Subject: Pocket camera quadcopter

Hello,

We sell gadgets to first-time flyers and want a foldable mini camera quadcopter that people will carry in a coat pocket. We expect to sell 100,000 a year. It should cost us no more than 12 US dollars complete with battery, before packaging.

Folded, it must fit within 80 x 80 x 45 mm. Open, it may span 145 x 145 mm over the turning rotors. Ready to fly it must weigh under 50 g. A charge must give at least 4.8 minutes in the air. The camera looks forward and sends 1280 x 720 live video to a phone, and the aircraft should hold its height by itself. It will be flown in living rooms and on calm, dry days outside.

Folding and opening must need no tool and no more than 2 N from a finger at the rotor, yet the arms must stay put in flight and in the pocket. Customers will press on it and push the arms too far, so it should take 30 N from a hand on top, and 30 N at a rotor against the end of the arm's travel, with no lasting damage.

The battery must come out by hand, because people will carry spares. We already stock a USB charging lead for single 3.7 V lithium cells. It charges at 0.3 A and has a BT2.0 connector, so please fit that.

Please propose the layout, the materials and how it should be made.

Regards,
Product manager, flying gadgets

---

## What the air, the pocket and the hand ask

At the 50 g limit each rotor lifts 0.050 × 9.81 / 4 = 0.12 N in a hover. The aircraft may span 145 mm in flight but only 80 mm in the pocket, so the arms must fold. The heaviest loads come from hands: 30 N on the roof and 30 N at a rotor. At 100,000 a year, moulding tools pay for themselves, and the 12 dollars go mainly to motors, cell and electronics.

## Getting the rotors into the pocket

| Choice | Alternative | Why it loses |
|---|---|---|
| Arms fold like a pinwheel, one pod to each side | Front arms fold back and rear arms forward | Two pods share a side: 48 − 2 × 21 = 6 mm between centres, for pods 11.2 mm across |
| 49 mm rotors | 65 mm, which nearly fills the 145 mm | Folded along the sides, neighbouring blades cross at the same height |
| | 35 mm | Ideal hover power goes as 1/diameter: 49/35 = 1.4 times |
| Brushed motors, direct drive | Brushless motors | Each needs a three-phase driver; the cost aim decides |
| Four screws that close body and pivots together | Separate pivot and body screws | Eight screws instead of four |

The fold axes stand at x and y = ±24 mm and the arms are 22 mm long. Each rotor is 39.6 mm from the middle in x and y, so the discs span 2 × (39.6 + 24.5) = 128 mm.

The arms turn 118°. The front pod then stops 0.13 mm short of the lens ring, and the pods span 72 mm. With the blades turned along the sides, nothing reaches further. One arm design serves all four corners.

## Thrust, torque and the cell

The motor is a 7 x 16 mm coreless type, rated at 0.6 mN·m with a 1.5 mN·m peak.

- **Hover:** I estimate 0.53 mN·m at 45 g, so 0.53 × 50/45 = 0.59 mN·m at the limit. That is too close to the rating to rest on an estimate: torque and can temperature must be measured at 50 g before release.
- **Full throttle:** at 1.4 A through 1 ohm, 2.3 V remain. Divided by 0.77 mV·s/rad, that gives 28,500 rpm. Estimated lift is 83 g, or 1.7 times the limit weight.
- **Cell:** 300 mAh at 3.7 V holds 1.11 Wh. At an average of 12 W it lasts 1.11/12 h = 5.5 minutes.
- **Peak current:** 4 × 2 + 0.35 = 8.4 A, against 9 A for a 30 C cell.

Two propellers turn each way, or the aircraft could not hold its heading. Pips under the clockwise blades match pips under two pivot lugs.

## A pivot that also closes the body

Each lower arm turns on a hollow 5.5 mm post of the lower body with 0.1 mm of play a side. The upper arm turns on a thinner pin that hangs from the top shell. The pin seats in the post, and one 1.4 x 5 mm screw from below draws them together. The arm keeps 0.2 mm of end float.

The beam stops against the pivot's shroud when open. A 30 N push gives 30 × 22 = 660 N·mm. The shroud's edge is 7.4 mm along the beam from the axis, so it takes about 90 N. I expect this to be the hardest-worked spot in the body.

## A click stronger than the motor's reaction

Clockwise rotors push their arms toward folding with up to 1.5 mN·m. A flat acetal ring in each cap presses two bumps into notches in the arm. At about 4.5 N/mm a bump (estimated) and 0.4 mm of bend, the force is 2 × 4.5 × 0.4 = 3.6 N. At 5.65 mm radius, on 35° flanks with friction of 0.2, it lets go at 3.6 × 5.65 × tan 46° = 21 mN·m, or about 1 N at the rotor. Moulding tolerances may spread that from 13 to 27 mN·m.

The notches lie 2° beyond each stop, so the ring pulls the arm home at both ends.

## Wires through the fold

Each arm is two half shells round its motor, closed by a loop that springs over a barb. The leads run up a duct, along the beam, round the pivot sleeve and down into the hollow lug. A tongue on the upper half shuts the gate they were laid in through, so the fold cannot shear them. A hook holds them in the neck, and a slack loop leads to a plug.

## Boards, air and height

The flight board (30 x 33.5 mm) carries the controller, receiver, motion sensors and barometer. Open-cell foam keeps draughts off the barometer and props the rear of the video board. That board sheds 1 W, which I estimate at 35 K over the air inside, itself about 20 K over the room's. Air enters through the belly and leaves by four slots at the rear.

The slide switch carries only 0.35 A. With it off, resistors hold the motor transistors off.

## Pieces and how they are made

| Piece | Count | Material | Process |
|---|---|---|---|
| Top shell | 1 | ABS | Injection moulded, lacquered |
| Lower body, belly | 1 each | ABS | Injection moulded |
| Lower arm, upper arm | 4 each | ABS | Injection moulded |
| Detent disc | 4 | Acetal | Injection moulded |
| Propellers | 2 + 2 | PP | Injection moulded |
| Flight board | 1 | FR4 | Etched and populated |
| Barometer foam, cell pad | 1 each | Foam | Die cut |

Every moulding comes from a plain two-part tool with no slides, which serves the cost aim. Walls are mostly 0.9 to 1.05 mm. In return for the plain tools, outer faces lean about 1°, and openings where the mould halves shut on each other lean 3°. ABS gives stiff shells that snap together, acetal a spring that slides well, and PP blades that bend in a knock.

Motors, cell, camera unit, switch, connectors and screws are bought.

## Building it and opening it

1. Screw the populated flight board into the lower body.
2. Close each arm round its motor and leads, then drop it on its post.
3. Plug in motors and camera, and screw down the video board.
4. Press the detent discs into the top shell, fit it and drive the four pivot screws.
5. Stick on the cell pad, plug in the cell and snap on the belly.
6. Press on the propellers.

Squeezing the belly's sunk sides frees its two hooks, so the cell changes without a tool. The four pivot screws stay reachable from below for repairs.

## Verdict on each target

| Target | Verdict |
|---|---|
| 100,000 a year | Not shown yet: moulding suits it, but 4 × 100,000 = 400,000 lower and as many upper arms a year need cavities and cycle times worked out |
| 12 dollars | Not costed, so open: parts, tools and labour must be priced before release; brushed motors, one arm design, slide-free tools and snaps serve it |
| Folded 80 x 80 x 45 mm | Met only once the user turns the blades along the sides: 72 x 72 x 40.4 mm. Blades that point outward reach 2 × (30.4 + 24.5) = 110 mm |
| Open 145 x 145 mm | Met: 128 x 128 mm |
| Under 50 g | To be tested: my budget was 40 g, the pieces add up to about 45 g |
| 4.8 minutes | To be tested: 5.5 minutes on a full discharge at 12 W |
| 1280 x 720 video to a phone | The bought Wi-Fi unit is specified for it; that it keeps streaming at 35 + 20 = 55 K over the room is not shown, and its maker must state the permitted temperature |
| Holds its height | To be tested |
| Calm, dry use | To be tested in flight; the vents are open, so rain is excluded |
| Fold within 2 N, stay put | To be tested: 0.6 to 1.2 N expected |
| 30 N on top | To be tested, as a brief push and not a lasting load; when it stands on its feet, each arm carries 30/4 = 7.5 N |
| 30 N at a rotor | Missed by estimate: the shroud's root dents and the arm stays about 0.5° further open; the folded end is to be tested. The shroud must be thickened behind the open beam and take this push without a lasting bend before release; this may leave a sink mark outside. Filling its hollow would give 8.3 − 6.4 = 1.9 mm there but leave about 0.9 mm in the lug wall that carries it, so the thickness of both has to be worked out for the 90 N. The model still lacks this thickening |
| Battery out by hand, BT2.0 | BT2.0 met, and the lead's 0.3 A is a normal 1 C for 300 mAh; removal by hand is to be tested, at an expected squeeze of about 5 N |

Trade-offs I accept, except those marked open:

- Open: the arm's snap loop is strained to about 4% in its corners, once, at assembly. ABS yields at roughly 2 to 3%, and the strain is 2.6% even outside the corners, so the loop needs rounder roots and also longer legs or a lower barb.
- The detent's bump height must be tuned on the first mouldings.
- Open: tolerances, or a push at the folded end, could close the 0.13 mm between pod and lens ring. The ring must be set back or the fold stopped earlier, by an amount still to be worked out.
- The switch is reachable only with the arms open.
- Blades 0.8 mm thick fill reliably but weigh more than thinner ones.

design.py (build123d, millimetres) builds the pieces and their assembly, and ends with product, the parts list, where each made piece names the folder of its shop programs. Its other words: bodies: what moves as one, the first standing still; joins: how the copies of a body hold; joints: a tree, each at 0 in the pose drawn; holds_by: the pair that keeps a setting, or hand, or load; flexible: thin and springy; stops: copies that meet at the end of a range; cables: drawn only; order: each copy with the way it comes from, and how far; show: about six seconds of the product at work; bends: pressed aside as the other moves; yearly: how many are made in a year; spec: the ratings, loads, sizes and flows of such a product; drives: what moves each axis; balances: it walks, flies, swims or balances. Part 1 of 2:

FILE: design.py
"""Folding mini camera quadcopter. The camera looks along -y, so the aircraft's left is +x. All heights are taken from the floor."""
import functools
import math

from build123d import *

# ---- mouldings in general
WALL = 0.9  # the least that ABS fills
STOUT_WALL = 1.05  # the beams, and the shell's rim and roofs
DRAFT = 1.0  # degrees, on outer faces
FINE_DRAFT = 0.6  # degrees, in bores and on ribs
SHUT_DRAFT = 3  # degrees, on the edges of openings in which the mould's halves shut on each other, and on the beams that stop against them
PLAY = 0.1  # a side, where mouldings run on each other
CATCH_PLAY = 0.15  # under each barb
SEAM = 23.5  # where the halves of body and arms meet
COVE = 0.3  # in the inside corners of floors and roofs
RIB = 0.9  # inner ribs

# ---- axes
PIVOT = 24  # fold axes from the middle, in x and in y
ARM = 22  # fold axis to rotor axis
FOLD = 118  # degrees; the front pod then lies just off the lens, and the pods span 72 mm
CORNERS = {"front right": 225, "front left": 315, "rear left": 45, "rear right": 135}  # heading of each open arm
BLADES = {"front right": 136, "front left": 55, "rear left": 145, "rear right": 50}  # heading of each propeller at rest
CLOCKWISE = ("front left", "rear right")
DIAGONAL = PIVOT * math.sqrt(2)

# ---- top shell
SIDE = 22.9  # half the body's width
NECK = 6.1  # half the width of the necks that carry the pivots
BAND_TOP = 26.5
LEDGE, LEDGE_HALF = 27.9, 21.7
TOWER_FOOT = 19.9
TOP, TOP_HALF, TOP_CORNER = 34.2, 17, 9.5  # the octagonal panel
RAMP_ANGLE, RAMP_LAND, RAMP_END = 35, 28.1, 28
RAMP_WALL = 1.15  # measured upright
RAMP_RECESS_FROM, RAMP_RECESS_W, RAMP_RECESS_DEPTH = 21.1, 4.4, 0.55
SIDE_RIB_W, SIDE_RIB_PITCH = 2.9, 5.9
GROOVE_OUT, GROOVE_IN, GROOVE_DEPTH = (14.8, 8.5), (13.7, 7.8), 0.4  # octagons: half the width, half the straight side
MOUND_FOOT, MOUND_RIM, MOUND_TOP = (11.5, 7.1), (8.8, 5.5), 34.8
PAD_TOP, PAD_GAP, PAD_PITCH = 35.2, 1.0, 4.4
PAD_WALL = 1.1
CREST_TOP, CREST_HALF, CREST_W = 35.5, 15.3, 6.9
CAP_R, CAP_FLAT_R, CAP_SHOULDER, CAP_TOP = 7.4, 5.9, 29.4, 31.2
SHROUD_R, SHROUD_FOOT, SHROUD_TOP, SHROUD_CHAMFER = 8.3, 19.7, 24.2, 0.8
CAP_ROOF = CAP_TOP - WALL
OUTLET_X, OUTLET_W, OUTLET_SILL, OUTLET_TOP = (-8.4, -SIDE_RIB_PITCH / 2, SIDE_RIB_PITCH / 2, 8.4), 1.6, 28.4, 32.8  # warm air leaves between the rear ribs

# ---- camera nose, half in each shell
NOSE_HALF, NOSE_FACE, NOSE_BOTTOM, NOSE_TOP = 5.65, 23.75, 18.3, 29
BEZEL_R, BEZEL_RIM_R, BEZEL_FACE = 4.5, 3.8, 24.7
LENS_D, PUPIL_D = 6.6, 1.4

# ---- lower body
FLOOR, FLOOR_HALF, FLOOR_NECK = 15, 21.2, 4.4
LUG_R, LUG_TOP = 7.1, 17.5
TAB_W, TAB_DROP = 6.2, 1.2  # keys the belly
NECK_SLOT = (-3.5, 1.5)  # across each neck, clear of the stop: the leads' way from the lug into the body
KEEPER_AT, KEEPER_W, KEEPER_HALF, KEEPER_GAP = -8.8, 1.2, 1, 0.6  # a hook in each neck holds the leads down at the lug's level
FLOOR_WINDOWS = [(0, 10.2, 19.6, 17), (0, 7.8, 29.2, 7), (8.4, -4.9, 8, 5.2), (5.5, -10.5, 2.2, 12), (12.6, -14.7, 4, 5.6)]  # x, y, width and length, on each side, over the belly
SHROUD_CORE = (238, 318)  # degrees round the pivot
VENT_X, VENT_W, VENT_L, VENT_PITCH, VENTS = 18.6, 2.8, 1.7, 3, 9
GUIDE_Y, GUIDE_RISE = 9.5, 1.2  # ribs that line up the two rims
SPRUE_AT, SPRUE_D = (-12.6, -9.7), 2.6  # beside the cell
DOWEL_D, DOWEL_DROP, DOWEL_LEAD_IN = 2.2, 2.2, 0.7  # one in each corner of the belly; they enter before the tab does

# ---- belly
BELLY_X, BELLY_Y, BELLY_BOTTOM, BELLY_CORNER = 16.4, 21.3, 2.4, 1.4
GRIP_L, GRIP_DEPTH = 24, 0.5  # the sunk sides
DENT_W, DENT_TOP, DENT_DEPTH = 8.4, 9, 0.4
HOOK_W, HOOK_CATCH, HOOK_LAND, HOOK_TOP, HOOK_ROOM = 5, 0.6, 0.4, 17.7, 1.1  # one on each sunk side; a squeeze of about 5 N there frees the belly, and the cell comes out
HOOK_FACE, HOOK_SEAT = BELLY_X - GRIP_DEPTH, FLOOR + WALL + CATCH_PLAY
CELL_VENT_FROM, CELL_VENT_W, CELL_VENTS = 1.2, 13, 13
CRADLE_H, CRADLE_L, CRADLE_PLAY, CRADLE_LEAD_IN, CRADLE_Y = 4.5, 2.8, 0.3, 1, (-13.5, 4.5)  # ribs round the cell, on the bars between the vents

# ---- pivot
JOURNAL_R, JOURNAL_TOP, THRUST_R, THRUST_RIB = 2.75, 24.4, 3.5, 1.2
PIN_R, PIN_SEAT = 1.7, 23.7
SLEEVE_TOP = 21.5  # of the lower arm, which runs on the journal
END_FLOAT = 0.2  # over the arm, which the detent presses down on the journal's shoulder
DETENT_IN, DETENT_OUT, DETENT_T = 5.2, 6.1, 0.8
DETENT_FLAT, DETENT_BLEND = 4.1, 3  # two flats in the bore widen the ring toward its pegs, where it is bent hardest
DETENT_R = (DETENT_IN + DETENT_OUT) / 2
PEG_AT, PEG_OUT, PEG_D, PEG_L, PEG_GRIP, PEG_COLLAR, PEG_BOSS_D = 45, 5.1, 1.2, 1.3, 0.04, 0.3, 3  # the ring's two round pegs crush the flats of hexagonal sockets in the cap
BUMP_AT, BUMP_R, BUMP_H, BUMP_L = PEG_AT + 90, 0.5, 0.65, 0.8
BUMP_PRELOAD, BUMP_LIFT = 0.2, 0.2  # the ring is bent so far with the arm at its stop, and so much further as the arm turns
NOTCH_DEPTH, NOTCH_FLANK = 0.4, 35
OVERTRAVEL = 2  # degrees: each notch lies beyond its stop, so that the detent pulls the arm home
NOTCHES = (BUMP_AT + OVERTRAVEL, BUMP_AT - FOLD - OVERTRAVEL)  # open, folded
NOTCH_PAD = 1.3  # half the side of the pad that keeps the wall under each notch

# ---- screws, 1.4 mm thread-forming
SCREW_D, PILOT_D, CLEAR_D, HEAD_D, HEAD_H = 1.4, 1.1, 1.6, 2.7, 1.15
SCREW_L, BOARD_SCREW_L = 5, 4
PIVOT_SCREW_Z = PIN_SEAT - 1
BOSS_D = 3

# ---- arm: x runs from the fold axis to the rotor axis
ARM_BOTTOM, ARM_TOP, BEAM_HALF, EYE_R = 17.7, 27.3, 3.8, 6.2
POD_R, POD_LOW_R, POD_TIP_R = 5.6, 5.4, 3.5
POD_TOP, POD_KNEE, POD_TIP = 34.5, 10.1, 5.2
POD_HOLE_R, POD_ROOF = 2.8, 33.5
WINDOW_SILL, WINDOW_ANGLE = 29, 56
SLOT_W, SLOT_TOP = 1.4, 9.2
DUCT_FROM, DUCT_HALF, DUCT_BOTTOM = 14, 1.85, 8.2
COLLAR_FROM, COLLAR_TOP = 13.2, 20  # stiffens the beam's floor round the duct's mouth
FIN_T, FIN_DRAFT, FIN_ROOT, FIN_HEEL, FIN_TOE = 1, 2, 15.1, 17.6, 23.1
BARB_R, BARB_HALF, BARB_LAND = 7, 2.4, 0.4  # it fills the loop and stands just proud of it
LOOP_IN, LOOP_OUT, LOOP_HALF, LOOP_CORNER = POD_R + PLAY, BARB_R - PLAY / 2, 4.2, 1.7  # the legs lie against the cup
LOOP_BOTTOM, LOOP_BAR, LOOP_TOP, LOOP_ROUND = 19, 20.5, 25.4, 0.4
LOOP_OPENING = 50  # degrees round the pod, between the legs
BARB_CATCH = 1  # the bar is hollowed behind to one wall, so that it need spring out no further
RIB_FOOT = 25.9  # of the motor's ribs in the sleeve
LEAD_WINDOW, LEAD_GATE, GATE_W = (190, 256), 206, 2.1  # degrees round the eye, and the gate's width at the seam
BEAD_R, BEAD_L, CRUSH = 0.3, 2.5, 0.1  # a crush bead on each rib round the motor's can and the camera head

# ---- motor: coreless 7 x 16
MOTOR_D, MOTOR_NOSE_D, SHAFT_D, SHAFT_OUT = 7, 2.5, 1.0, 5
MOTOR_L, MOTOR_SHOULDER = 16, 0.6
MOTOR_FACE, MOTOR_CAP_IN = POD_ROOF - 2 * PLAY, 0.4  # a long can still lets the arm's halves latch
LEAD_D, LEAD_PAIR, CELL_LEAD_D = 0.6, 0.7, 1.3  # 28 and 22 AWG

# ---- propeller
PROP_R, HUB_R, HUB_BOTTOM, HUB_TOP, HUB_DOME = 24.5, 2.05, 34.3, 40.4, 1.2
HUB_DIMPLE_D, HUB_DIMPLE_DEPTH = 1, 0.4  # sinks the gate's scar
HUB_BORE, HUB_FLAT = SHAFT_D + 0.06, SHAFT_D / 2 - 0.05  # three flats in a free bore grip the shaft
BLADE_EDGE, BLADE_CAMBER = 0.25, 0.02  # the edges' thickness; the mean line falls by the camber times the square of the reach
BLADE_SECTION = [(0, 0), (0.03, 0.65), (0.1, 0.95), (0.4, 1), (0.8, 0.95), (0.93, 0.62), (1, 0)]  # share of the chord from the nose, and of the swell over the edges' thickness
BLADE_ROWS = [  # radius, height, blade angle, reach ahead of and behind the blade's axis, thickness; the first rows blend into the hub. The spine is as thick as PP needs to fill
    (0.8, 37.6, 35, 1.6, 1.6, 2.4), (2, 37.6, 32, 1.9, 2, 1.4), (3.3, 37.6, 29, 2.3, 2.4, 1), (5, 37.6, 25, 2.7, 3, 0.85), (7.5, 37.6, 22, 3.2, 3.6, 0.85),
    (10, 37.6, 20, 3.5, 4, 0.8), (12.5, 37.7, 18, 3.7, 4.3, 0.8), (15, 37.8, 16, 3.8, 4.4, 0.8), (17.5, 37.9, 14.5, 3.7, 4.3, 0.8), (19.8, 38.1, 13, 3.4, 4, 0.8),
    (21.7, 38.2, 12, 2.9, 3.4, 0.8), (23.1, 38.2, 11, 2.1, 2.6, 0.8), (24, 38.3, 10.5, 1.2, 1.6, 0.7), (PROP_R, 38.3, 10, 0.2, 0.6, 0.5)]
PIP_D, PIP_H, PIP_ROW = 1.2, 0.3, 3  # a pip under each blade of the clockwise propellers, and under the two lugs whose arms take them

# ---- flight board and what stands on it
BOARD_Z, BOARD_T = 19.8, 0.8
BOARD_HALF, BOARD_FRONT, BOARD_REAR, BOARD_CORNER = 15, -12, 21.5, 1
BOARD_TOP = BOARD_Z + BOARD_T
BOARD_HOLES = [(-12.3, 13.6), (12.3, 13.6), (-8.4, -9.7), (8.4, -9.7)]
*BOARD_SCREWS, BOARD_PIN = BOARD_HOLES  # three screws and a locating pin
BOARD_REST_X = 0  # a rib under the rear edge, between lamp and switch
SMALL_X, MOTOR_SOCKET_Y = 12, 6.6  # the motors' sockets, and between the left two the camera's
SMALL_PITCH, SMALL_END, SMALL_BACK, SMALL_MOUTH, SMALL_H = 1.2, 1.5, 2, 2.5, 1.4  # Molex Pico-EZmate 78171: the plug is pressed in from above, and its leads lie flat
SMALL_WALL, SMALL_FLOOR, PLUG_TOP = 0.5, 0.3, 1.6
POWER_AT, POWER_PITCH, POWER_PIN, POWER_HOLE = (0, 16.5), 3, 1, 1.3  # BT2.0, upright under the board
POWER_W, POWER_T, POWER_H, POWER_WALL, POWER_DEPTH, POWER_PLUG_OUT = 6.6, 3.6, 6.5, 0.5, 4.5, 4.5
PLUG_GRIP = 0.03
SWITCH_AT, SWITCH_L, SWITCH_W, SWITCH_H = (8, 17.8), 8.6, 4.5, 4.4  # SK-12D07
SWITCH_PITCH, SWITCH_HOLE, SWITCH_LEG_SPAN, SWITCH_LEG_HOLE = 2, 0.9, 8.2, 1.5
SWITCH_TRAVEL, LEVER_W, LEVER_H, LEVER_OUT, LEVER_ROOM = 2, 2, 1.5, 4, 0.5
BARO_AT, BARO_FOAM, BARO_FOAM_T = (6.8, 9.3), 5, 5
ANTENNA_AT, ANTENNA_HOLE = (-13.4, 0), 0.6
LAMP_X, LAMP_Y, LAMP_WINDOW_W = -2.75, 19.4, 2  # the status lamp, seen through the rear wall

# ---- camera unit
CAMERA_W, CAMERA_T = 8, 3.5
CAMERA_FRONT = NOSE_FACE - WALL - CAMERA_W / 2 * math.tan(math.radians(DRAFT))  # the head bears on the front wall of the nose
# The board's two faces, 15 cm2, shed its 1 W at 35 K over the air in the body, which is about 20 K over the room's.
VIDEO_Z, VIDEO_T, VIDEO_HALF, VIDEO_FRONT, VIDEO_REAR = 25.2, 0.6, 12, -17, 15
VIDEO_ANTENNA_Y, VIDEO_ANTENNA_Z = -17.2, 18.4  # clipped into the rib beside the left post
VIDEO_SCREWS = [(x, -14.6) for x, _ in BOARD_HOLES[2:]]
RIBBON_W, RIBBON_T, RIBBON_Z = 6, 0.15, 26.4

# ---- cell: lithium polymer 752030
CELL_T, CELL_W, CELL_L, CELL_BOARD_L, CELL_BOARD_W = 7.5, 20, 31.5, 4.5, 18.5
CELL_PAD, CELL_PAD_Y, FOAM_CORNER = (8.8, 18, 6), -7.3, 1
CELL_Y, CELL_Z = -3, BELLY_BOTTOM + WALL  # it lies in the belly's cradle, and squeezes the pad under the body's floor by 30%

LOW = (Align.CENTER, Align.CENTER, Align.MIN)
FAR = 60  # beyond every piece


def lean(height, angle=DRAFT):
    """How far a face with that draft leans over a height."""
    return abs(height) * math.tan(math.radians(angle))


def polar(radius, angle):
    return radius * math.cos(math.radians(angle)), radius * math.sin(math.radians(angle))


def turned(*profile):
    """A solid of revolution about z, from (radius, height) points."""
    with BuildPart() as solid:
        with BuildSketch(Plane.XZ):
            Polygon(*profile, align=None)
        revolve(axis=Axis.Z)
    return solid.part


def post(radius, z0, z1, angle=FINE_DRAFT):
    """A round post that has its radius at z0 and narrows toward z1."""
    return turned((0, z0), (radius, z0), (radius - lean(z1 - z0, angle), z1), (0, z1))


def tiers(*rows):
    """A faceted solid through level rectangles (z, x0, x1, y0, y1): its front view, cut by its side view."""
    with BuildPart() as solid:
        with BuildSketch(Plane.XZ):
            Polygon(*[(r[1], r[0]) for r in rows], *[(r[2], r[0]) for r in rows[::-1]], align=None)
        extrude(amount=FAR, both=True)
        with BuildSketch(Plane.YZ):
            Polygon(*[(r[3], r[0]) for r in rows], *[(r[4], r[0]) for r in rows[::-1]], align=None)
        extrude(amount=FAR, both=True, mode=Mode.INTERSECT)
    return solid.part


def block(x0, x1, y0, y1, z0, z1, angle=DRAFT):
    """A block that has its sizes at z0 and narrows toward z1."""
    less = lean(z1 - z0, angle)
    return tiers((z0, x0, x1, y0, y1), (z1, x0 + less, x1 - less, y0 + less, y1 - less))


def squares(*rows):
    """A solid through level squares (z, half the width)."""
    return tiers(*[(z, -half, half, -half, half) for z, half in rows])


def crossed(*rows):
    """Two bars along the diagonals, from pivot to pivot, through (z, half the width)."""
    with BuildPart() as bars:
        with PolarLocations(0, 2, 45, 180):
            add(tiers(*[(z, -DIAGONAL, DIAGONAL, -half, half) for z, half in rows]))
    return bars.part


def octagons(*rows):
    """A solid through level octagons (z, half the width, half the straight side)."""
    with BuildPart() as solid:
        add(squares(*[(z, half) for z, half, _ in rows]))
        add(squares(*[(z, (half + side) / math.sqrt(2)) for z, half, side in rows]), rotation=(0, 0, 45), mode=Mode.INTERSECT)
    return solid.part


def grown(octagon, by):
    """The octagon with each face moved outward."""
    return octagon[0] + by, octagon[1] + by * math.tan(math.radians(22.5))


def prism(corners, z0, z1, angle=DRAFT):
    """A convex outline at z0, extruded with draft toward z1."""
    with BuildPart() as solid:
        with BuildSketch(Plane.XY.offset(z0)):
            Polygon(*corners, align=None)
        extrude(amount=abs(z1 - z0), dir=(0, 0, math.copysign(1, z1 - z0)), taper=angle)
    return solid.part


def coved(room, end):
    """The room with the edges round its floor (end 0) or its roof (end -1) rounded."""
    with BuildPart() as rounded:
        add(room)
        fillet(rounded.edges().group_by(Axis.Z)[end], COVE)
    return rounded.part


def pivots():
    """The four pivots, each with x along its open arm."""
    return PolarLocations(DIAGONAL, 4, 45)


def beam_sweep(half, z0, z1, draft=SHUT_DRAFT):
    """The room that a beam of that half width sweeps from stop to stop."""
    x, y = polar(-half / math.sin(math.radians(FOLD / 2)), FOLD / 2)
    rays = [polar(ARM, angle) for angle in (0, FOLD / 2, FOLD)]
    return prism([(x, y), *[(x + u, y + v) for u, v in rays]], z0, z1, draft)


def arm_pocket(z):
    """The room for eye and beam, from the seam to z. Its two flat faces are the arm's stops."""
    with BuildPart() as pocket:
        add(post(EYE_R + 2 * PLAY, SEAM, z))
        add(beam_sweep(BEAM_HALF, SEAM, z))
    return pocket.part


def pocket_wall(z):
    """The wall round an arm's pocket, from the seam to z."""
    with BuildPart() as wall:
        add(post(EYE_R + 2 * PLAY + WALL + lean(z - SEAM, FINE_DRAFT), z, SEAM))
        add(beam_sweep(BEAM_HALF + WALL + lean(z - SEAM), z, SEAM, DRAFT))
    return wall.part


def nose(z, inset=0):
    """The camera's block, from the seam to z."""
    return block(inset - NOSE_HALF, NOSE_HALF - inset, inset - NOSE_FACE, -TOP_HALF - 1, SEAM, z)


def bezel(keep, bore=False):
    """The upper or lower half of the ring round the lens, or of its bore."""
    ring = [(BEZEL_R, SIDE), (BEZEL_R, NOSE_FACE + 0.3), (BEZEL_RIM_R, BEZEL_FACE)]
    profile = [(LENS_D / 2 + PLAY, LEDGE_HALF), (LENS_D / 2 + PLAY, BEZEL_FACE)] if bore else ring
    with BuildPart() as half:
        with Locations((0, 0, SEAM)):
            add(turned((0, profile[0][1]), *profile, (0, BEZEL_FACE)), rotation=(90, 0, 0))
        split(bisect_by=Plane.XY.offset(SEAM), keep=keep)
    return half.part


# ------------------------------------------------------------------ top shell
RAMP_FROM = (TOP_HALF + TOP_CORNER) / math.sqrt(2)
RAMP_HALF = (TOP_HALF - TOP_CORNER) / math.sqrt(2)


def above_ramp(drop=0, start=RAMP_FROM - 3, half=2 * NECK):
    """What lies above a corner's ramp, or above a face that much lower; x runs along the diagonal."""
    slope = math.tan(math.radians(RAMP_ANGLE))
    foot = RAMP_FROM + (TOP - RAMP_LAND) / slope
    with BuildPart() as air:
        with BuildSketch(Plane.XZ):
            Polygon((start, TOP - drop - (start - RAMP_FROM) * slope), (foot, RAMP_LAND - drop), (FAR, RAMP_LAND - drop), (FAR, FAR), (start - lean(FAR - TOP, 10), FAR), align=None)
        extrude(amount=half, both=True)
    return air.part


@functools.cache
def top_shell_skin():
    with BuildPart() as skin:
        add(squares((SEAM, SIDE), (BAND_TOP, SIDE - lean(BAND_TOP - SEAM)), (LEDGE, LEDGE_HALF)))
        add(squares((LEDGE, TOWER_FOOT), (TOP, TOP_HALF)))
        add(crossed((SEAM, NECK), (LEDGE, NECK - lean(LEDGE - SEAM)), (TOP, RAMP_HALF)))
        with PolarLocations(0, 4, 45):
            add(above_ramp(), mode=Mode.SUBTRACT)
            add(above_ramp(RAMP_RECESS_DEPTH, RAMP_RECESS_FROM, RAMP_RECESS_W / 2), mode=Mode.SUBTRACT)
        with PolarLocations(0, 4):  # three ribs on each side
            with GridLocations(SIDE_RIB_PITCH, 0, 3, 1):
                add(side_rib(SIDE_RIB_W / 2, SEAM, 0))
        with pivots():  # caps, with the shrouds under them
            add(turned((0, SEAM), (SHROUD_R, SEAM), (SHROUD_R - lean(SHROUD_TOP - SEAM), SHROUD_TOP), (CAP_R + 0.05, SHROUD_TOP + SHROUD_CHAMFER),
                       (CAP_R - 0.05, CAP_SHOULDER), (CAP_FLAT_R, CAP_TOP), (0, CAP_TOP)))
        add(nose(NOSE_TOP))
        add(bezel(Keep.TOP))
        add(panel_groove(), mode=Mode.SUBTRACT)
        add(octagons((TOP, *MOUND_FOOT), (MOUND_TOP, *MOUND_RIM), (PAD_TOP, *grown(MOUND_RIM, MOUND_TOP - PAD_TOP))))
        with GridLocations(PAD_PITCH, 0, 3, 1):  # gaps between the pads
            add(block(-PAD_GAP / 2, PAD_GAP / 2, -TOP_HALF, TOP_HALF, PAD_TOP, MOUND_TOP, 35), mode=Mode.SUBTRACT)
        add(tiers((TOP - GROOVE_DEPTH, -TOP_HALF, TOP_HALF, -CREST_W / 2 - 0.65, CREST_W / 2 + 0.65), (TOP, -TOP_HALF + 0.3, TOP_HALF - 0.3, -CREST_W / 2 - 0.5, CREST_W / 2 + 0.5),
                  (CREST_TOP, -CREST_HALF, CREST_HALF, -CREST_W / 2, CREST_W / 2)))
    return skin.part


def side_rib(half, foot, inset):
    """A sloping rib on the +y side, or the hollow in it."""
    rows = [(foot, SIDE - inset), (LEDGE - inset / 2, SIDE - inset), (TOP - inset, TOP_HALF - inset / 3)]
    angle = FINE_DRAFT if inset else DRAFT
    return tiers(*[(z, lean(z - foot, angle) - half, half - lean(z - foot, angle), TOP_HALF - 3, y - lean(z - SEAM) * (z < TOP - 2)) for z, y in rows])


def panel_groove():
    with BuildPart() as groove:
        add(octagons((TOP - GROOVE_DEPTH, *grown(GROOVE_OUT, -GROOVE_DEPTH)), (TOP, *GROOVE_OUT)))
        add(octagons((TOP - GROOVE_DEPTH, *grown(GROOVE_IN, GROOVE_DEPTH)), (TOP, *GROOVE_IN)), mode=Mode.SUBTRACT)
    return groove.part


@functools.cache
def top_shell_room():
    """The inside of the shell"""
    under_ledge, ceiling = LEDGE - WALL, TOP - STOUT_WALL
    with BuildPart() as room:
        add(squares((SEAM, SIDE - STOUT_WALL), (BAND_TOP - 0.4, SIDE - STOUT_WALL - lean(BAND_TOP - 0.4 - SEAM)), (under_ledge, LEDGE_HALF - 0.45)))
        add(squares((under_ledge, TOWER_FOOT - 0.6), (ceiling, TOP_HALF - 0.5)))
        add(crossed((SEAM, NECK - WALL), (LEDGE, NECK - WALL - lean(LEDGE - SEAM)), (ceiling, RAMP_HALF - WALL + 0.15)))
        with PolarLocations(0, 4, 45):
            add(above_ramp(RAMP_WALL), mode=Mode.SUBTRACT)
            add(above_ramp(RAMP_WALL + RAMP_RECESS_DEPTH, RAMP_RECESS_FROM - WALL, RAMP_RECESS_W / 2 + WALL / 2), mode=Mode.SUBTRACT)
        with pivots():
            add(pocket_wall(TOP), mode=Mode.SUBTRACT)
            add(block(-SHROUD_R - 1, -THRUST_R, *NECK_SLOT, SEAM, BAND_TOP))
        with PolarLocations(0, 4):
            with GridLocations(SIDE_RIB_PITCH, 0, 3, 1):
                add(side_rib(SIDE_RIB_W / 2 - WALL - 0.05, SEAM, STOUT_WALL))
        add(nose(NOSE_TOP - STOUT_WALL, WALL))
        add(octagons((ceiling, *grown(MOUND_FOOT, 0.6)), (MOUND_TOP - WALL, *grown(MOUND_RIM, -0.3)), (PAD_TOP - PAD_WALL, *grown(MOUND_RIM, -0.7))))
        add(block(-CREST_HALF - 0.3, CREST_HALF + 0.3, WALL - CREST_W / 2 - 0.7, CREST_W / 2 + 0.7 - WALL, ceiling, CREST_TOP - STOUT_WALL, 20))
    return room.part


def outlet(sill_only=False):
    """A slot in the rear face, or the part of it that lies open from above"""
    half, back, flare = OUTLET_W / 2, TOWER_FOOT - 1.4, lean(TOP - OUTLET_SILL, SHUT_DRAFT)
    with BuildPart() as slot:
        add(tiers((OUTLET_SILL, -half, half, back, TOWER_FOOT + 0.4), (TOP, -half - lean(TOP - OUTLET_SILL), half + lean(TOP - OUTLET_SILL), back - flare, TOWER_FOOT + 0.5)))
        if not sill_only:
            add(block(-half, half, TOP_HALF - 1, TOWER_FOOT, OUTLET_SILL, OUTLET_TOP))
    return slot.part


DETENT_Z = ARM_TOP - BUMP_LIFT - BUMP_PRELOAD + BUMP_H  # the underside of the detent's ring
PEG_SEAT = DETENT_Z + DETENT_T + PEG_COLLAR


def pivot_pin():
    """Hangs in each cap: the upper journal with the screw's pilot, ribs over the arm, and two bosses for the detent's pegs"""
    roof = CAP_ROOF + 0.05
    with BuildPart() as pin:
        add(post(PIN_R + lean(roof - PIN_SEAT, FINE_DRAFT), roof, PIN_SEAT))
        chamfer(pin.edges().group_by(Axis.Z)[0], 0.2)
        with PolarLocations(0, 2, BUMP_AT, 180):
            add(block(-JOURNAL_R, JOURNAL_R, -THRUST_RIB / 2, THRUST_RIB / 2, roof, ARM_TOP + END_FLOAT, FINE_DRAFT))
        add(pilot(PIN_SEAT, CAP_ROOF), mode=Mode.SUBTRACT)
        with PolarLocations(PEG_OUT, 2, PEG_AT):
            add(post(PEG_BOSS_D / 2, CAP_ROOF, PEG_SEAT))
        with BuildSketch(Plane.XY.offset(PEG_SEAT)):
            with PolarLocations(PEG_OUT, 2, PEG_AT):
                RegularPolygon((PEG_D - PEG_GRIP) / 2, 6, major_radius=False)
        extrude(amount=PEG_L + PLAY, mode=Mode.SUBTRACT)
    return pin.part


def camera_bead(root, tip):
    """An upright crush bead that reaches CRUSH past a face of the camera head and ends in a lead-in"""
    neck = tip + math.copysign(0.8, root - tip)
    return turned((0, root), (BEAD_R + lean(neck - root, FINE_DRAFT), root), (BEAD_R, neck), (0.05, tip), (0, tip))


CAMERA_BACK, BEAD_OFF = CAMERA_T - CAMERA_FRONT, BEAD_R - CRUSH


def camera_clamp():
    """Two ribs press the upper half of the camera head forward, one on each side of its ribbon, and a ridge presses it down"""
    roof, foot, top = NOSE_TOP - WALL / 2, SEAM + 1, SEAM + CAMERA_W / 2
    with BuildPart() as clamp:
        add(block(RIBBON_W / 2 + 0.2, NOSE_HALF - WALL / 2, CAMERA_BACK + PLAY, CAMERA_BACK + PLAY + STOUT_WALL, roof + 2, foot, FINE_DRAFT))
        with Locations((CAMERA_W / 2 - BEAD_R - PLAY, CAMERA_BACK + BEAD_OFF)):
            add(camera_bead(roof, foot))
        mirror(about=Plane.YZ)
        add(block(-RIB, RIB, -CAMERA_FRONT - 0.3, CAMERA_BACK - 0.3, roof, top - CRUSH, 30))
        add(top_shell_skin(), mode=Mode.INTERSECT)
    return clamp.part


LEVER_Z = BOARD_TOP + SWITCH_H / 2


def lever_slot(way):
    """Where the switch's lever passes the rear wall, above the seam if way is 1 and below it if -1"""
    half = (LEVER_W + SWITCH_TRAVEL) / 2 + LEVER_ROOM
    return block(SWITCH_AT[0] - half, SWITCH_AT[0] + half, LEDGE_HALF, NOSE_FACE, SEAM, LEVER_Z + way * (LEVER_H / 2 + LEVER_ROOM), SHUT_DRAFT)


@functools.cache
def make_top_shell():
    eye = EYE_R + 2 * PLAY
    with BuildPart() as shell:
        add(top_shell_skin())
        add(top_shell_room(), mode=Mode.SUBTRACT)
        add(bezel(Keep.TOP, bore=True), mode=Mode.SUBTRACT)
        with pivots():
            add(beam_sweep(BEAM_HALF, SEAM, ARM_TOP + END_FLOAT), mode=Mode.SUBTRACT)
            add(turned((0, SEAM), (eye, SEAM), (eye - lean(CAP_SHOULDER - 0.2 - SEAM, FINE_DRAFT), CAP_SHOULDER - 0.2), (CAP_FLAT_R - 0.45, CAP_ROOF), (0, CAP_ROOF)), mode=Mode.SUBTRACT)
            add(ramp_end(), mode=Mode.SUBTRACT)
            add(pivot_pin())
        add(camera_clamp())
        with Locations(*[(x, 0) for x in OUTLET_X]):
            add(outlet(), mode=Mode.SUBTRACT)
        add(lever_slot(1), mode=Mode.SUBTRACT)
    return shell.part


def ramp_end():
    """Cuts the neck short beside the cap, over the swinging beam."""
    with BuildPart() as cut:
        add(block(RAMP_END - DIAGONAL, 1, 0, 2 * NECK, ARM_TOP + END_FLOAT, CAP_SHOULDER - 0.5, 0))
        add(turned((0, SHROUD_TOP + SHROUD_CHAMFER), (CAP_R + 0.05, SHROUD_TOP + SHROUD_CHAMFER), (CAP_R - 0.05, CAP_SHOULDER), (0, CAP_SHOULDER)), mode=Mode.SUBTRACT)
    return cut.part


# ------------------------------------------------------------------ lower body
@functools.cache
def lower_body_skin():
    less = lean(SEAM - SHROUD_FOOT)
    with BuildPart() as skin:
        add(squares((FLOOR, FLOOR_HALF), (SHROUD_FOOT, SIDE - less), (SEAM, SIDE)))
        add(crossed((FLOOR, FLOOR_NECK), (SHROUD_FOOT, NECK - less), (SEAM, NECK)))
        with pivots():  # lugs, with the shrouds over them
            add(turned((0, FLOOR), (LUG_R, FLOOR), (LUG_R + 0.2, SHROUD_FOOT - 0.2), (SHROUD_R - less, SHROUD_FOOT), (SHROUD_R, SEAM), (0, SEAM)))
        add(nose(NOSE_BOTTOM))
        add(bezel(Keep.BOTTOM))
        add(block(-TAB_W / 2, TAB_W / 2, -FLOOR_HALF, WALL - FLOOR_HALF, FLOOR, FLOOR - TAB_DROP))
        with Locations(SPRUE_AT):
            add(post(SPRUE_D / 2, FLOOR, FLOOR - DOWEL_DROP, 5))
        with GridLocations(2 * (BELLY_X - WALL - PLAY) - DOWEL_D, 2 * (BELLY_Y - WALL - PLAY) - DOWEL_D, 2, 2):
            add(turned((0, FLOOR), (DOWEL_D / 2, FLOOR), (DOWEL_D / 2 - lean(TAB_DROP, 2), FLOOR - TAB_DROP), (DOWEL_D / 2 - DOWEL_LEAD_IN, FLOOR - DOWEL_DROP), (0, FLOOR - DOWEL_DROP)))
        with Locations(*[polar(DIAGONAL + (THRUST_R + LUG_R) / 2, CORNERS[name]) for name in CLOCKWISE]):
            add(post(PIP_D / 2, FLOOR, FLOOR - PIP_H, 15))
    return skin.part


@functools.cache
def lower_body_room():
    """The inside of the tray"""
    floor, less = FLOOR + WALL, lean(SEAM - SHROUD_FOOT)
    with BuildPart() as room:
        add(coved(squares((floor, FLOOR_HALF - 0.65), (SHROUD_FOOT + 0.15, SIDE - WALL - less), (SEAM, SIDE - WALL)), 0))
        add(crossed((floor, FLOOR_NECK - 0.65), (SHROUD_FOOT + 0.15, NECK - WALL - less), (SEAM, NECK - WALL)))
        with pivots():
            add(pocket_wall(floor), mode=Mode.SUBTRACT)
            add(coved(post(LUG_R - WALL, LUG_TOP, floor), 0))  # the motor leads swing in the hollow lug
            add(block(-SHROUD_R - 1, -THRUST_R, *NECK_SLOT, SEAM, floor))
        add(nose(NOSE_BOTTOM + WALL, WALL))
    return room.part


def shroud_core():
    """Thins the shroud to one wall"""
    with BuildPart() as core:
        add(post(SHROUD_R - WALL - 0.05, SEAM, SHROUD_FOOT + STOUT_WALL, DRAFT))
        add(prism([(0, 0), *[polar(2 * SHROUD_R, angle) for angle in SHROUD_CORE]], SEAM, SHROUD_FOOT + STOUT_WALL), mode=Mode.INTERSECT)
    return core.part


def journal_bore():
    """The screw's way up the journal"""
    with BuildPart() as bore:
        add(post(HEAD_D / 2 + 0.45, FLOOR, PIVOT_SCREW_Z, DRAFT))
        add(turned((0, FLOOR), (THRUST_R - WALL, FLOOR), (THRUST_R - WALL - 0.05, FLOOR + WALL), (HEAD_D / 2, ARM_BOTTOM - 0.4), (0, ARM_BOTTOM - 0.4)))  # guides screw and driver in
    return bore.part


def journal():
    """Stands in each lug: the lower arm runs on it, and the cap's pin seats in its top"""
    with BuildPart() as stub:
        add(post(JOURNAL_R, ARM_BOTTOM, JOURNAL_TOP))
        chamfer(stub.edges().group_by(Axis.Z)[-1], 0.2)
        add(post(THRUST_R, FLOOR + WALL, ARM_BOTTOM))
        add(post(PIN_R + PLAY, JOURNAL_TOP, PIN_SEAT, 3), mode=Mode.SUBTRACT)
        with Locations((0, 0, PIN_SEAT)):
            Hole(CLEAR_D / 2, PIN_SEAT - PIVOT_SCREW_Z)
    return stub.part


def pilot(mouth, end):
    """The cored hole for a thread-forming screw, with a lead-in"""
    lead_in = mouth + math.copysign((CLEAR_D - PILOT_D) / 2, end - mouth)
    more = lean(end - lead_in, FINE_DRAFT) / 3
    return turned((0, mouth), (CLEAR_D / 2, mouth), (PILOT_D / 2 + more, lead_in), (PILOT_D / 2 - 2 * more, end), (0, end))


def boss(top):
    """Stands on the floor and takes a screw"""
    return post(BOSS_D / 2 + lean(top - FLOOR, FINE_DRAFT), FLOOR, top)


def lamp_window():
    """In the rear wall"""
    return block(LAMP_X - LAMP_WINDOW_W / 2, LAMP_X + LAMP_WINDOW_W / 2, LEDGE_HALF, NOSE_FACE, SEAM, BOARD_TOP + 0.2, SHUT_DRAFT)


def keeper(room=False):
    """A hook in the neck that the motor's leads are clipped under; or the room under it, which runs through the floor"""
    floor, near, far = FLOOR + WALL, -KEEPER_HALF - WALL, KEEPER_HALF + WALL
    under = [(far, floor + KEEPER_GAP), (KEEPER_HALF, floor + KEEPER_GAP), (KEEPER_HALF - 0.05, LUG_TOP), (0.05 - KEEPER_HALF, LUG_TOP)]
    over = [(near, FLOOR), (near + 0.05, LUG_TOP + WALL), (far - 0.4, LUG_TOP + WALL)]
    with BuildPart() as hook:
        with BuildSketch(Plane.YZ.offset(KEEPER_AT)):
            Polygon(*([(far + 0.05, FLOOR)] if room else over), *under, (-KEEPER_HALF, FLOOR), align=None)
        extrude(amount=KEEPER_W, both=True)
        half = KEEPER_W / 2 + lean(LUG_TOP - FLOOR, SHUT_DRAFT)
        add(block(KEEPER_AT - half, KEEPER_AT + half, -NECK, NECK, FLOOR, SEAM, SHUT_DRAFT), mode=Mode.INTERSECT)
    return hook.part


def camera_cradle():
    """Ribs beside, behind and under the camera head. Crush beads centre it and press it against the front wall"""
    floor, back, half = FLOOR + WALL, CAMERA_BACK + 1.5 * PLAY, CAMERA_W / 2 + 1.5 * PLAY
    with BuildPart() as cradle:
        add(block(half - 0.05, half + WALL + 0.1, -FLOOR_HALF, back + WALL, floor, SEAM, FINE_DRAFT))
        add(block(half - 1.5, half + WALL / 2, back - 0.05, back + WALL, floor, SEAM, FINE_DRAFT))
        with Locations((CAMERA_W / 2 + BEAD_OFF, CAMERA_BACK - 1.4), (CAMERA_W / 2 - 0.9, CAMERA_BACK + BEAD_OFF)):
            add(camera_bead(floor, SEAM))
        mirror(about=Plane.YZ)
        add(block(-WALL / 2, WALL / 2, WALL / 2 - SIDE, back, floor, SEAM - CAMERA_W / 2, FINE_DRAFT))
        add(lower_body_skin(), mode=Mode.INTERSECT)
    return cradle.part


def rim_guide():
    """Rises past the seam inside the top shell's rim on the +x side"""
    inner = SIDE - WALL
    with BuildPart() as guide:
        add(tiers((SHROUD_FOOT - 2.5, inner - 1.15, inner - 0.45, -0.5, 0.5), (SHROUD_FOOT, inner - 1.1, inner + 0.3, -0.47, 0.47), (SEAM, inner - 1.05, inner + 0.3, -0.43, 0.43)))
        add(tiers((SEAM, inner - 1.05, SIDE - STOUT_WALL - PLAY, -0.43, 0.43), (SEAM + GUIDE_RISE, inner - 1.03, inner - 0.4, -0.4, 0.4)))
    return guide.part


@functools.cache
def make_lower_body():
    floor = FLOOR + WALL
    with BuildPart() as body:
        add(lower_body_skin())
        add(lower_body_room(), mode=Mode.SUBTRACT)
        add(bezel(Keep.BOTTOM, bore=True), mode=Mode.SUBTRACT)
        with pivots():
            add(arm_pocket(LUG_TOP), mode=Mode.SUBTRACT)
            add(shroud_core(), mode=Mode.SUBTRACT)
            add(journal())
            add(journal_bore(), mode=Mode.SUBTRACT)
            add(keeper(room=True), mode=Mode.SUBTRACT)
            add(keeper())
        for x, y in BOARD_HOLES[2:]:  # ribs tie the front bosses to the wall
            add(block(x - STOUT_WALL / 2, x + STOUT_WALL / 2, -FLOOR_HALF - 0.2, y, floor, BOARD_Z - 1, FINE_DRAFT))
        add(block(VIDEO_SCREWS[1][0] - 1, VIDEO_SCREWS[1][0] + 1, VIDEO_ANTENNA_Y - LEAD_D / 2, VIDEO_ANTENNA_Y + LEAD_D / 2, BOARD_Z - 1, VIDEO_ANTENNA_Z - LEAD_D / 2), mode=Mode.SUBTRACT)
        for places, top, end in ((BOARD_SCREWS, BOARD_Z, BOARD_TOP - BOARD_SCREW_L - 0.5), (VIDEO_SCREWS, VIDEO_Z, BOARD_Z - 1)):
            with Locations(*places):
                add(boss(top))
                add(pilot(top, end), mode=Mode.SUBTRACT)
        with Locations(BOARD_PIN):
            add(post(CLEAR_D / 2 + 0.4, FLOOR, BOARD_Z))
            add(post((CLEAR_D - PLAY) / 2, BOARD_Z, BOARD_TOP + 0.3, 3))
        add(block(BOARD_REST_X - WALL / 2, BOARD_REST_X + WALL / 2, BOARD_REAR - 2.5, FLOOR_HALF - 0.1, floor, BOARD_Z, FINE_DRAFT))
        add(camera_cradle())
        with PolarLocations(0, 2):
            with Locations((0, -GUIDE_Y), (0, GUIDE_Y)):
                add(rim_guide())
        for x, y, width, length in FLOOR_WINDOWS:  # openings round the cell's bed, for air and the battery socket
            with BuildSketch(Plane.XY.offset(floor)):
                with Locations(*{(x, y), (-x, y)}):
                    RectangleRounded(width, length, 1)
            extrude(amount=-WALL, taper=DRAFT, mode=Mode.SUBTRACT)
        with BuildSketch(Plane.XY.offset(floor)):  # vents beside the belly
            with GridLocations(2 * VENT_X, VENT_PITCH, 2, VENTS):
                SlotOverall(VENT_W, VENT_L)
        extrude(amount=-WALL, taper=DRAFT, mode=Mode.SUBTRACT)
        with PolarLocations(0, 2):  # for the belly's hooks
            add(block(HOOK_FACE - WALL - HOOK_ROOM, HOOK_FACE + PLAY, -HOOK_W / 2 - 3 * PLAY, HOOK_W / 2 + 3 * PLAY, floor, FLOOR), mode=Mode.SUBTRACT)
        add(lamp_window(), mode=Mode.SUBTRACT)
        add(lever_slot(-1), mode=Mode.SUBTRACT)
    return body.part


# ------------------------------------------------------------------ belly
def belly_tub(inset):
    """The belly's outside, or with the wall as inset its inside."""
    bottom, less = BELLY_BOTTOM + inset, lean(FLOOR - BELLY_BOTTOM - inset, FINE_DRAFT)
    with BuildPart() as tub:
        with BuildSketch(Plane.XY.offset(FLOOR)):
            RectangleRounded(2 * (BELLY_X - inset), 2 * (BELLY_Y - inset), BELLY_CORNER - inset)
        extrude(amount=bottom - FLOOR, taper=FINE_DRAFT)
        with PolarLocations(0, 2):
            add(block(BELLY_X - GRIP_DEPTH - inset - less, FAR / 2, -GRIP_L / 2 - inset, GRIP_L / 2 + inset, bottom, FLOOR, FINE_DRAFT), mode=Mode.SUBTRACT)
            add(block(-DENT_W / 2 - inset, DENT_W / 2 + inset, BELLY_Y - DENT_DEPTH - inset - less, FAR / 2, bottom, DENT_TOP + inset, FINE_DRAFT), mode=Mode.SUBTRACT)
    return tub.part


def tab_notch():
    """Takes the lower body's tab."""
    half = TAB_W / 2 + 2 * PLAY
    return block(-half, half, -SIDE, 2 * WALL - BELLY_Y, FLOOR, FLOOR - TAB_DROP - PLAY, SHUT_DRAFT)


def belly_hook():
    """Rises from the rim on the +x side and catches over the lower body's floor"""
    back, tip = HOOK_FACE - WALL, HOOK_FACE + PLAY + HOOK_CATCH
    with BuildPart() as hook:
        with BuildSketch(Plane.XZ):
            Polygon((back, FLOOR), (HOOK_FACE, FLOOR), (HOOK_FACE + lean(HOOK_SEAT - FLOOR, FINE_DRAFT), HOOK_SEAT), (tip, HOOK_SEAT), (tip - lean(HOOK_LAND), HOOK_SEAT + HOOK_LAND),
                    (HOOK_FACE - PLAY, HOOK_TOP), (back + lean(HOOK_TOP - FLOOR), HOOK_TOP), align=None)
        extrude(amount=HOOK_W, both=True)
        add(block(0, FAR / 2, -HOOK_W / 2, HOOK_W / 2, FLOOR, HOOK_TOP, SHUT_DRAFT), mode=Mode.INTERSECT)
    return hook.part


def cradle_rib(length):
    """Stands on the belly's floor; its end at x = 0 meets the cell and has a lead-in"""
    rows = ((0, 0), (CRADLE_H - CRADLE_LEAD_IN, lean(CRADLE_H - CRADLE_LEAD_IN)), (CRADLE_H, CRADLE_LEAD_IN / 2))
    return tiers(*[(CELL_Z + up, x0, length - lean(up), lean(up, FINE_DRAFT) - STOUT_WALL / 2, STOUT_WALL / 2 - lean(up, FINE_DRAFT)) for up, x0 in rows])


@functools.cache
def make_belly():
    floor = BELLY_BOTTOM + WALL
    with BuildPart() as belly:
        add(belly_tub(0))
        add(coved(belly_tub(WALL), 0), mode=Mode.SUBTRACT)
        add(tab_notch(), mode=Mode.SUBTRACT)
        with PolarLocations(0, 2):
            add(belly_hook())
        with Locations(*[(0, y) for y in CRADLE_Y]):
            with PolarLocations(CELL_W / 2 + CRADLE_PLAY, 2):
                add(cradle_rib(CRADLE_L))
        with Locations((0, CELL_Y)):
            for angle, length in ((90, CRADLE_L), (270, CRADLE_L / 2)):  # the front one runs into the wall
                with PolarLocations(CELL_L / 2 + CRADLE_PLAY, 1, angle):
                    add(cradle_rib(length))
        with BuildSketch(Plane.XY.offset(floor)):  # air for the cell and the boards
            with GridLocations(2 * CELL_VENT_FROM + CELL_VENT_W, VENT_PITCH, 2, CELL_VENTS):
                SlotOverall(CELL_VENT_W, VENT_L)
        extrude(amount=-WALL, taper=DRAFT, mode=Mode.SUBTRACT)
    return belly.part


# ------------------------------------------------------------------ arms
def pod_place():
    return Locations((ARM, 0))


def lower_pod():
    return turned((0, POD_TIP), (POD_TIP_R, POD_TIP), (POD_LOW_R, POD_KNEE), (POD_R, SEAM), (0, SEAM))


def barb(ramp=True):
    """A wedge that the loop of the upper arm springs over; about the rotor axis."""
    catch, root = LOOP_BAR + CATCH_PLAY, POD_LOW_R - 0.2
    crest = BARB_R - lean(BARB_LAND), catch
    with BuildPart() as tooth:
        add(turned((root, catch), crest, (BARB_R, catch + BARB_LAND), (POD_R if ramp else BARB_R + lean(SEAM - catch, SHUT_DRAFT), SEAM), (root, SEAM)))
        add(block(0, FAR / 2, -BARB_HALF, BARB_HALF, SEAM, catch, SHUT_DRAFT), mode=Mode.INTERSECT)
    return tooth.part


@functools.cache
def lower_arm_skin():
    with BuildPart() as skin:
        add(tiers((0, FIN_HEEL, FIN_TOE, -FIN_T / 2, FIN_T / 2), (DUCT_BOTTOM, FIN_ROOT, FIN_TOE + 0.3, -FIN_T / 2 - lean(DUCT_BOTTOM, FIN_DRAFT), FIN_T / 2 + lean(DUCT_BOTTOM, FIN_DRAFT))))
        fillet(skin.edges().group_by(Axis.Z)[0].filter_by(Axis.Y), 0.5)
        add(post(EYE_R, SEAM, ARM_BOTTOM, DRAFT))
        add(block(0, ARM, -BEAM_HALF, BEAM_HALF, SEAM, ARM_BOTTOM, SHUT_DRAFT))
        add(block(DUCT_FROM, ARM, -DUCT_HALF, DUCT_HALF, ARM_BOTTOM, DUCT_BOTTOM, FINE_DRAFT))
        with pod_place():
            add(lower_pod())
    return skin.part


@functools.cache
def lower_arm_room():
    """Eye, beam, duct and motor cup inside"""
    floor = ARM_BOTTOM + STOUT_WALL
    with BuildPart() as room:
        add(coved(block(0, ARM, STOUT_WALL - BEAM_HALF, BEAM_HALF - STOUT_WALL, SEAM, floor, SHUT_DRAFT), 0))
        with pod_place():
            add(post(POD_R, floor, SEAM), mode=Mode.SUBTRACT)
        add(block(COLLAR_FROM - (COLLAR_TOP - floor), 2 * ARM, -2 * BEAM_HALF, 2 * BEAM_HALF, floor, COLLAR_TOP, 45), mode=Mode.SUBTRACT)
        with pod_place():
            add(turned((0, POD_TIP + STOUT_WALL), (POD_TIP_R - 0.6, POD_TIP + STOUT_WALL), (POD_LOW_R - WALL, POD_KNEE + 0.15), (POD_R - WALL, SEAM), (0, SEAM)))
        add(post(EYE_R - WALL, SEAM, floor, DRAFT))
        add(post(JOURNAL_R + PLAY + WALL, floor, SLEEVE_TOP), mode=Mode.SUBTRACT)  # the sleeve
        add(block(DUCT_FROM + STOUT_WALL - 0.05, ARM, STOUT_WALL - DUCT_HALF - 0.05, DUCT_HALF + 0.05 - STOUT_WALL, SEAM, DUCT_BOTTOM + WALL, FINE_DRAFT))
    return room.part


def sleeve_bore():
    """Runs on the journal"""
    r = JOURNAL_R + PLAY
    return turned((0, ARM_BOTTOM), (r + 0.3, ARM_BOTTOM), (r, ARM_BOTTOM + 0.3), (r - lean(SLEEVE_TOP - ARM_BOTTOM - 0.3, FINE_DRAFT), SLEEVE_TOP), (0, SLEEVE_TOP))


def pod_slots():
    """Three air slots in the cone; about the rotor axis."""
    with BuildPart() as slots:
        with PolarLocations(0, 3, -90, 270):
            add(block(POD_TIP_R - 0.9, POD_R + 0.5, -SLOT_W / 2 - 0.05, SLOT_W / 2 + 0.05, POD_TIP, SLOT_TOP))
    return slots.part


RIB_FACE = MOTOR_D / 2 + PLAY


def crush_bead(foot, way):
    """Stands on a motor rib from foot, upward if way is 1, and ends in a lead-in"""
    with BuildPart() as bead:
        with Locations((MOTOR_D / 2 - CRUSH + BEAD_R, 0)):
            add(turned((0, foot), (BEAD_R, foot), (BEAD_R - lean(BEAD_L, FINE_DRAFT), foot + way * BEAD_L), (0.05, foot + way * (BEAD_L + 1.2)), (0, foot + way * (BEAD_L + 1.2))))
    return bead.part

def lower_motor_rib(shoulder):
    """Guide for the can, which stands on two opposite ribs that have a shoulder"""
    seat, outer = MOTOR_FACE - MOTOR_L, POD_R - WALL / 2
    face, top = RIB_FACE - shoulder, seat + BEAD_L + 2
    half = lambda z: RIB / 2 + lean(top - z, FINE_DRAFT)
    with BuildPart() as rib:
        add(tiers(*[(z, x0, x1, -half(z), half(z)) for z, x0, x1 in ((POD_TIP + WALL, face - 0.2, POD_TIP_R + 0.1), (POD_KNEE, face - 0.1, outer - 0.2), (seat, face, outer - 0.1))]))
        add(tiers(*[(z, x0, outer - 0.1, -half(z), half(z)) for z, x0 in ((seat, RIB_FACE), (top - 0.8, RIB_FACE + 0.04), (top, RIB_FACE + 0.8))]))
        add(crush_bead(seat, 1))
    return rib.part


def lead_gate():
    """In the eye's wall: the leads are laid in through it, and the upper arm shuts it"""
    with BuildPart() as gate:
        add(block(EYE_R - 2 * WALL, LUG_R, -GATE_W / 2, GATE_W / 2, SEAM, ARM_BOTTOM, SHUT_DRAFT), rotation=(0, 0, LEAD_GATE))
    return gate.part


@functools.cache
def make_lower_arm():
    floor = ARM_BOTTOM + STOUT_WALL
    with BuildPart() as arm:
        add(lower_arm_skin())
        add(lower_arm_room(), mode=Mode.SUBTRACT)
        add(sleeve_bore(), mode=Mode.SUBTRACT)
        with pod_place():
            add(barb())
            add(pod_slots(), mode=Mode.SUBTRACT)
            for angle, shoulder in ((45, MOTOR_SHOULDER), (135, 2 * PLAY)):
                with PolarLocations(0, 2, angle):
                    add(lower_motor_rib(shoulder))
        with BuildSketch(Plane.XY.offset(ARM_BOTTOM)):  # the leads drop into the lug here
            Circle(EYE_R - WALL - lean(SEAM - floor))
            Circle(JOURNAL_R + PLAY + WALL, mode=Mode.SUBTRACT)
            Polygon((0, 0), *[polar(2 * EYE_R, angle) for angle in LEAD_WINDOW], align=None, mode=Mode.INTERSECT)
        extrude(amount=STOUT_WALL, mode=Mode.SUBTRACT)
        add(lead_gate(), mode=Mode.SUBTRACT)
    return arm.part


def upper_pod():
    with BuildPart() as pod:
        add(post(POD_R, SEAM, POD_TOP, FINE_DRAFT))
        fillet(pod.edges().group_by(Axis.Z)[-1], 0.4)
    return pod.part


def between_legs(z, draft):
    """The sector between the legs of the loop, from its bar to z, where it is wider; about the rotor axis."""
    apex = -lean(z - LOOP_BAR, draft) / math.sin(math.radians(LOOP_OPENING / 2))
    rays = [polar(2 * POD_R, side * LOOP_OPENING / 2) for side in (-1, 1)]
    return prism([(apex, 0), *[(apex + x, y) for x, y in rays]], z, LOOP_BAR, draft)


def bar_hollow():
    """Behind the loop's bar, with a lead-in for the barb"""
    face = BARB_R - BARB_CATCH
    with BuildPart() as hollow:
        add(turned((0, LOOP_BAR), (face, LOOP_BAR), (face + lean(LOOP_BAR - LOOP_BOTTOM, FINE_DRAFT), LOOP_BOTTOM + 0.3), (face + PLAY, LOOP_BOTTOM), (0, LOOP_BOTTOM)))
        add(between_legs(LOOP_BOTTOM, DRAFT), mode=Mode.INTERSECT)
    return hollow.part


def loop():
    """Hangs from the sleeve and catches under the barb; about the rotor axis. Legs and sleeve give together: 19 N spring it over, once, at 2.6% of strain and about 4% in the corners of the legs' roots."""
    with BuildPart() as catch:
        with BuildSketch(Plane.YZ) as front:
            Polygon(*[(side * (LOOP_HALF - lean(z - SEAM)), z) for side in (1, -1) for z in (LOOP_BOTTOM, SEAM, LOOP_TOP)[::side]], align=None)
            fillet(front.vertices().group_by(Axis.Y)[0], LOOP_CORNER)
            fillet(front.vertices().group_by(Axis.Y)[-1], 1.5 * LOOP_ROUND)
        extrude(amount=2 * POD_R)
        under, over = LOOP_BOTTOM - 1, LOOP_TOP + 1
        add(turned((POD_R - 0.4, SEAM), (LOOP_IN, SEAM), (LOOP_IN + lean(SEAM - under, FINE_DRAFT), under), (LOOP_OUT - lean(SEAM - under, FINE_DRAFT), under), (LOOP_OUT, SEAM),
                   (LOOP_OUT - lean(over - SEAM, FINE_DRAFT), over), (POD_R - 0.4, over)), mode=Mode.INTERSECT)
        middles = [(edge, edge.position_at(0.5)) for edge in catch.edges()]
        fillet([edge for edge, at in middles if math.hypot(at.X, at.Y) > LOOP_OUT - PLAY and abs(at.Z - SEAM) > PLAY], LOOP_ROUND)
        add(between_legs(LOOP_TOP, SHUT_DRAFT), mode=Mode.SUBTRACT)
        add(bar_hollow(), mode=Mode.SUBTRACT)
    return catch.part


def pod_bore(top):
    """Inside the sleeve; it leans more behind the windows."""
    at_sill = POD_R - WALL - lean(WINDOW_SILL - SEAM, FINE_DRAFT)
    return turned((0, SEAM), (POD_R - WALL, SEAM), (at_sill, WINDOW_SILL), (at_sill - lean(top - WINDOW_SILL, SHUT_DRAFT), top), (0, top))


def pod_windows():
    """Four windows that run out through the top; about the rotor axis."""
    with BuildPart() as windows:
        with PolarLocations(0, 4, 45):
            add(prism([(0, 0), polar(2 * POD_R, -WINDOW_ANGLE / 2 - 1), polar(2 * POD_R, WINDOW_ANGLE / 2 + 1)], POD_TOP, WINDOW_SILL))
        add(pod_bore(POD_TOP), mode=Mode.SUBTRACT)
    return windows.part


def detent_notch():
    """In the top of the eye, on +x, under the cap; a bump bears on one flank and draws the arm to its stop"""
    slope = math.radians(NOTCH_FLANK)
    apex = BUMP_LIFT + BUMP_R * (1 / math.cos(slope) - 1) + DETENT_R * math.radians(OVERTRAVEL) * math.tan(slope)
    rows = ((NOTCH_DEPTH, BUMP_L / 2 + 0.15), (0, BUMP_L / 2 + 0.2))
    return tiers(*[(ARM_TOP - depth, DETENT_R - reach, LUG_R, (depth - apex) / math.tan(slope), (apex - depth) / math.tan(slope)) for depth, reach in rows])


def gate_tongue():
    """Fills the lower arm's gate flush to the eye's underside, so that no lead can get between eye and pocket; it also keys the two halves"""
    ceiling, inner, half = ARM_TOP - STOUT_WALL, EYE_R - WALL - 0.2, GATE_W / 2 - PLAY
    taper = lean(SEAM - ARM_BOTTOM, SHUT_DRAFT)
    rows = [(ceiling, 0, -0.05), (SEAM, 0.03, 0), (ARM_BOTTOM + 0.3, 0.09, taper), (ARM_BOTTOM, 0.15, taper + 0.15)]
    with BuildPart() as tongue:
        add(tiers(*[(z, inner + thinner, LUG_R, less - half, half - less) for z, thinner, less in rows]), rotation=(0, 0, LEAD_GATE))
        add(turned((0, ARM_BOTTOM), (EYE_R - lean(SEAM - ARM_BOTTOM), ARM_BOTTOM), (EYE_R, SEAM), (EYE_R - WALL / 2, ceiling), (0, ceiling)), mode=Mode.INTERSECT)
    return tongue.part


@functools.cache
def upper_arm_skin():
    with BuildPart() as skin:
        add(post(EYE_R, SEAM, ARM_TOP, DRAFT))
        add(block(0, ARM, -BEAM_HALF, BEAM_HALF, SEAM, ARM_TOP, SHUT_DRAFT))
        for angle in NOTCHES:
            with PolarLocations(0, 2, angle):
                add(detent_notch(), mode=Mode.SUBTRACT)
        with pod_place():
            add(upper_pod())
            add(pod_windows(), mode=Mode.SUBTRACT)
    return skin.part


def upper_motor_rib():
    """Guide for the can"""
    half = lambda z: RIB / 2 + lean(z - RIB_FOOT, FINE_DRAFT)
    with BuildPart() as rib:
        add(tiers(*[(z, x0, POD_R - WALL / 2, -half(z), half(z)) for z, x0 in ((RIB_FOOT, POD_R - WALL - 0.1), (WINDOW_SILL, RIB_FACE + 0.05), (POD_ROOF, RIB_FACE))]))
        add(crush_bead(POD_ROOF, -1))
    return rib.part


@functools.cache
def make_upper_arm():
    ceiling = ARM_TOP - STOUT_WALL
    with BuildPart() as arm:
        add(upper_arm_skin())
        add(upper_channel(), mode=Mode.SUBTRACT)
        add(turned((0, ceiling), (PIN_R + 0.45, ceiling), (PIN_R + 0.17, ceiling + 0.3), (PIN_R + 0.15, ARM_TOP), (0, ARM_TOP)), mode=Mode.SUBTRACT)  # runs on the cap's pin
        add(gate_tongue())
        with pod_place():
            add(pod_bore(POD_ROOF), mode=Mode.SUBTRACT)
            add(post(POD_HOLE_R, POD_ROOF, POD_TOP), mode=Mode.SUBTRACT)
            add(loop())
            with PolarLocations(0, 4):
                add(upper_motor_rib())
    return arm.part


def upper_channel():
    """The hollow of eye and beam"""
    ceiling = ARM_TOP - STOUT_WALL
    with BuildPart() as channel:
        add(coved(block(0, ARM, STOUT_WALL - BEAM_HALF, BEAM_HALF - STOUT_WALL, SEAM, ceiling, SHUT_DRAFT), -1))
        add(coved(post(EYE_R - WALL, SEAM, ceiling, DRAFT), -1))
        for angle in NOTCHES:
            with PolarLocations(DETENT_R, 2, angle):
                add(block(-NOTCH_PAD, NOTCH_PAD, -NOTCH_PAD, NOTCH_PAD, ceiling, ARM_TOP - NOTCH_DEPTH - WALL, 20), mode=Mode.SUBTRACT)
        with pod_place():
            add(post(POD_R + lean(ceiling - SEAM), ceiling, SEAM), mode=Mode.SUBTRACT)
    return channel.part
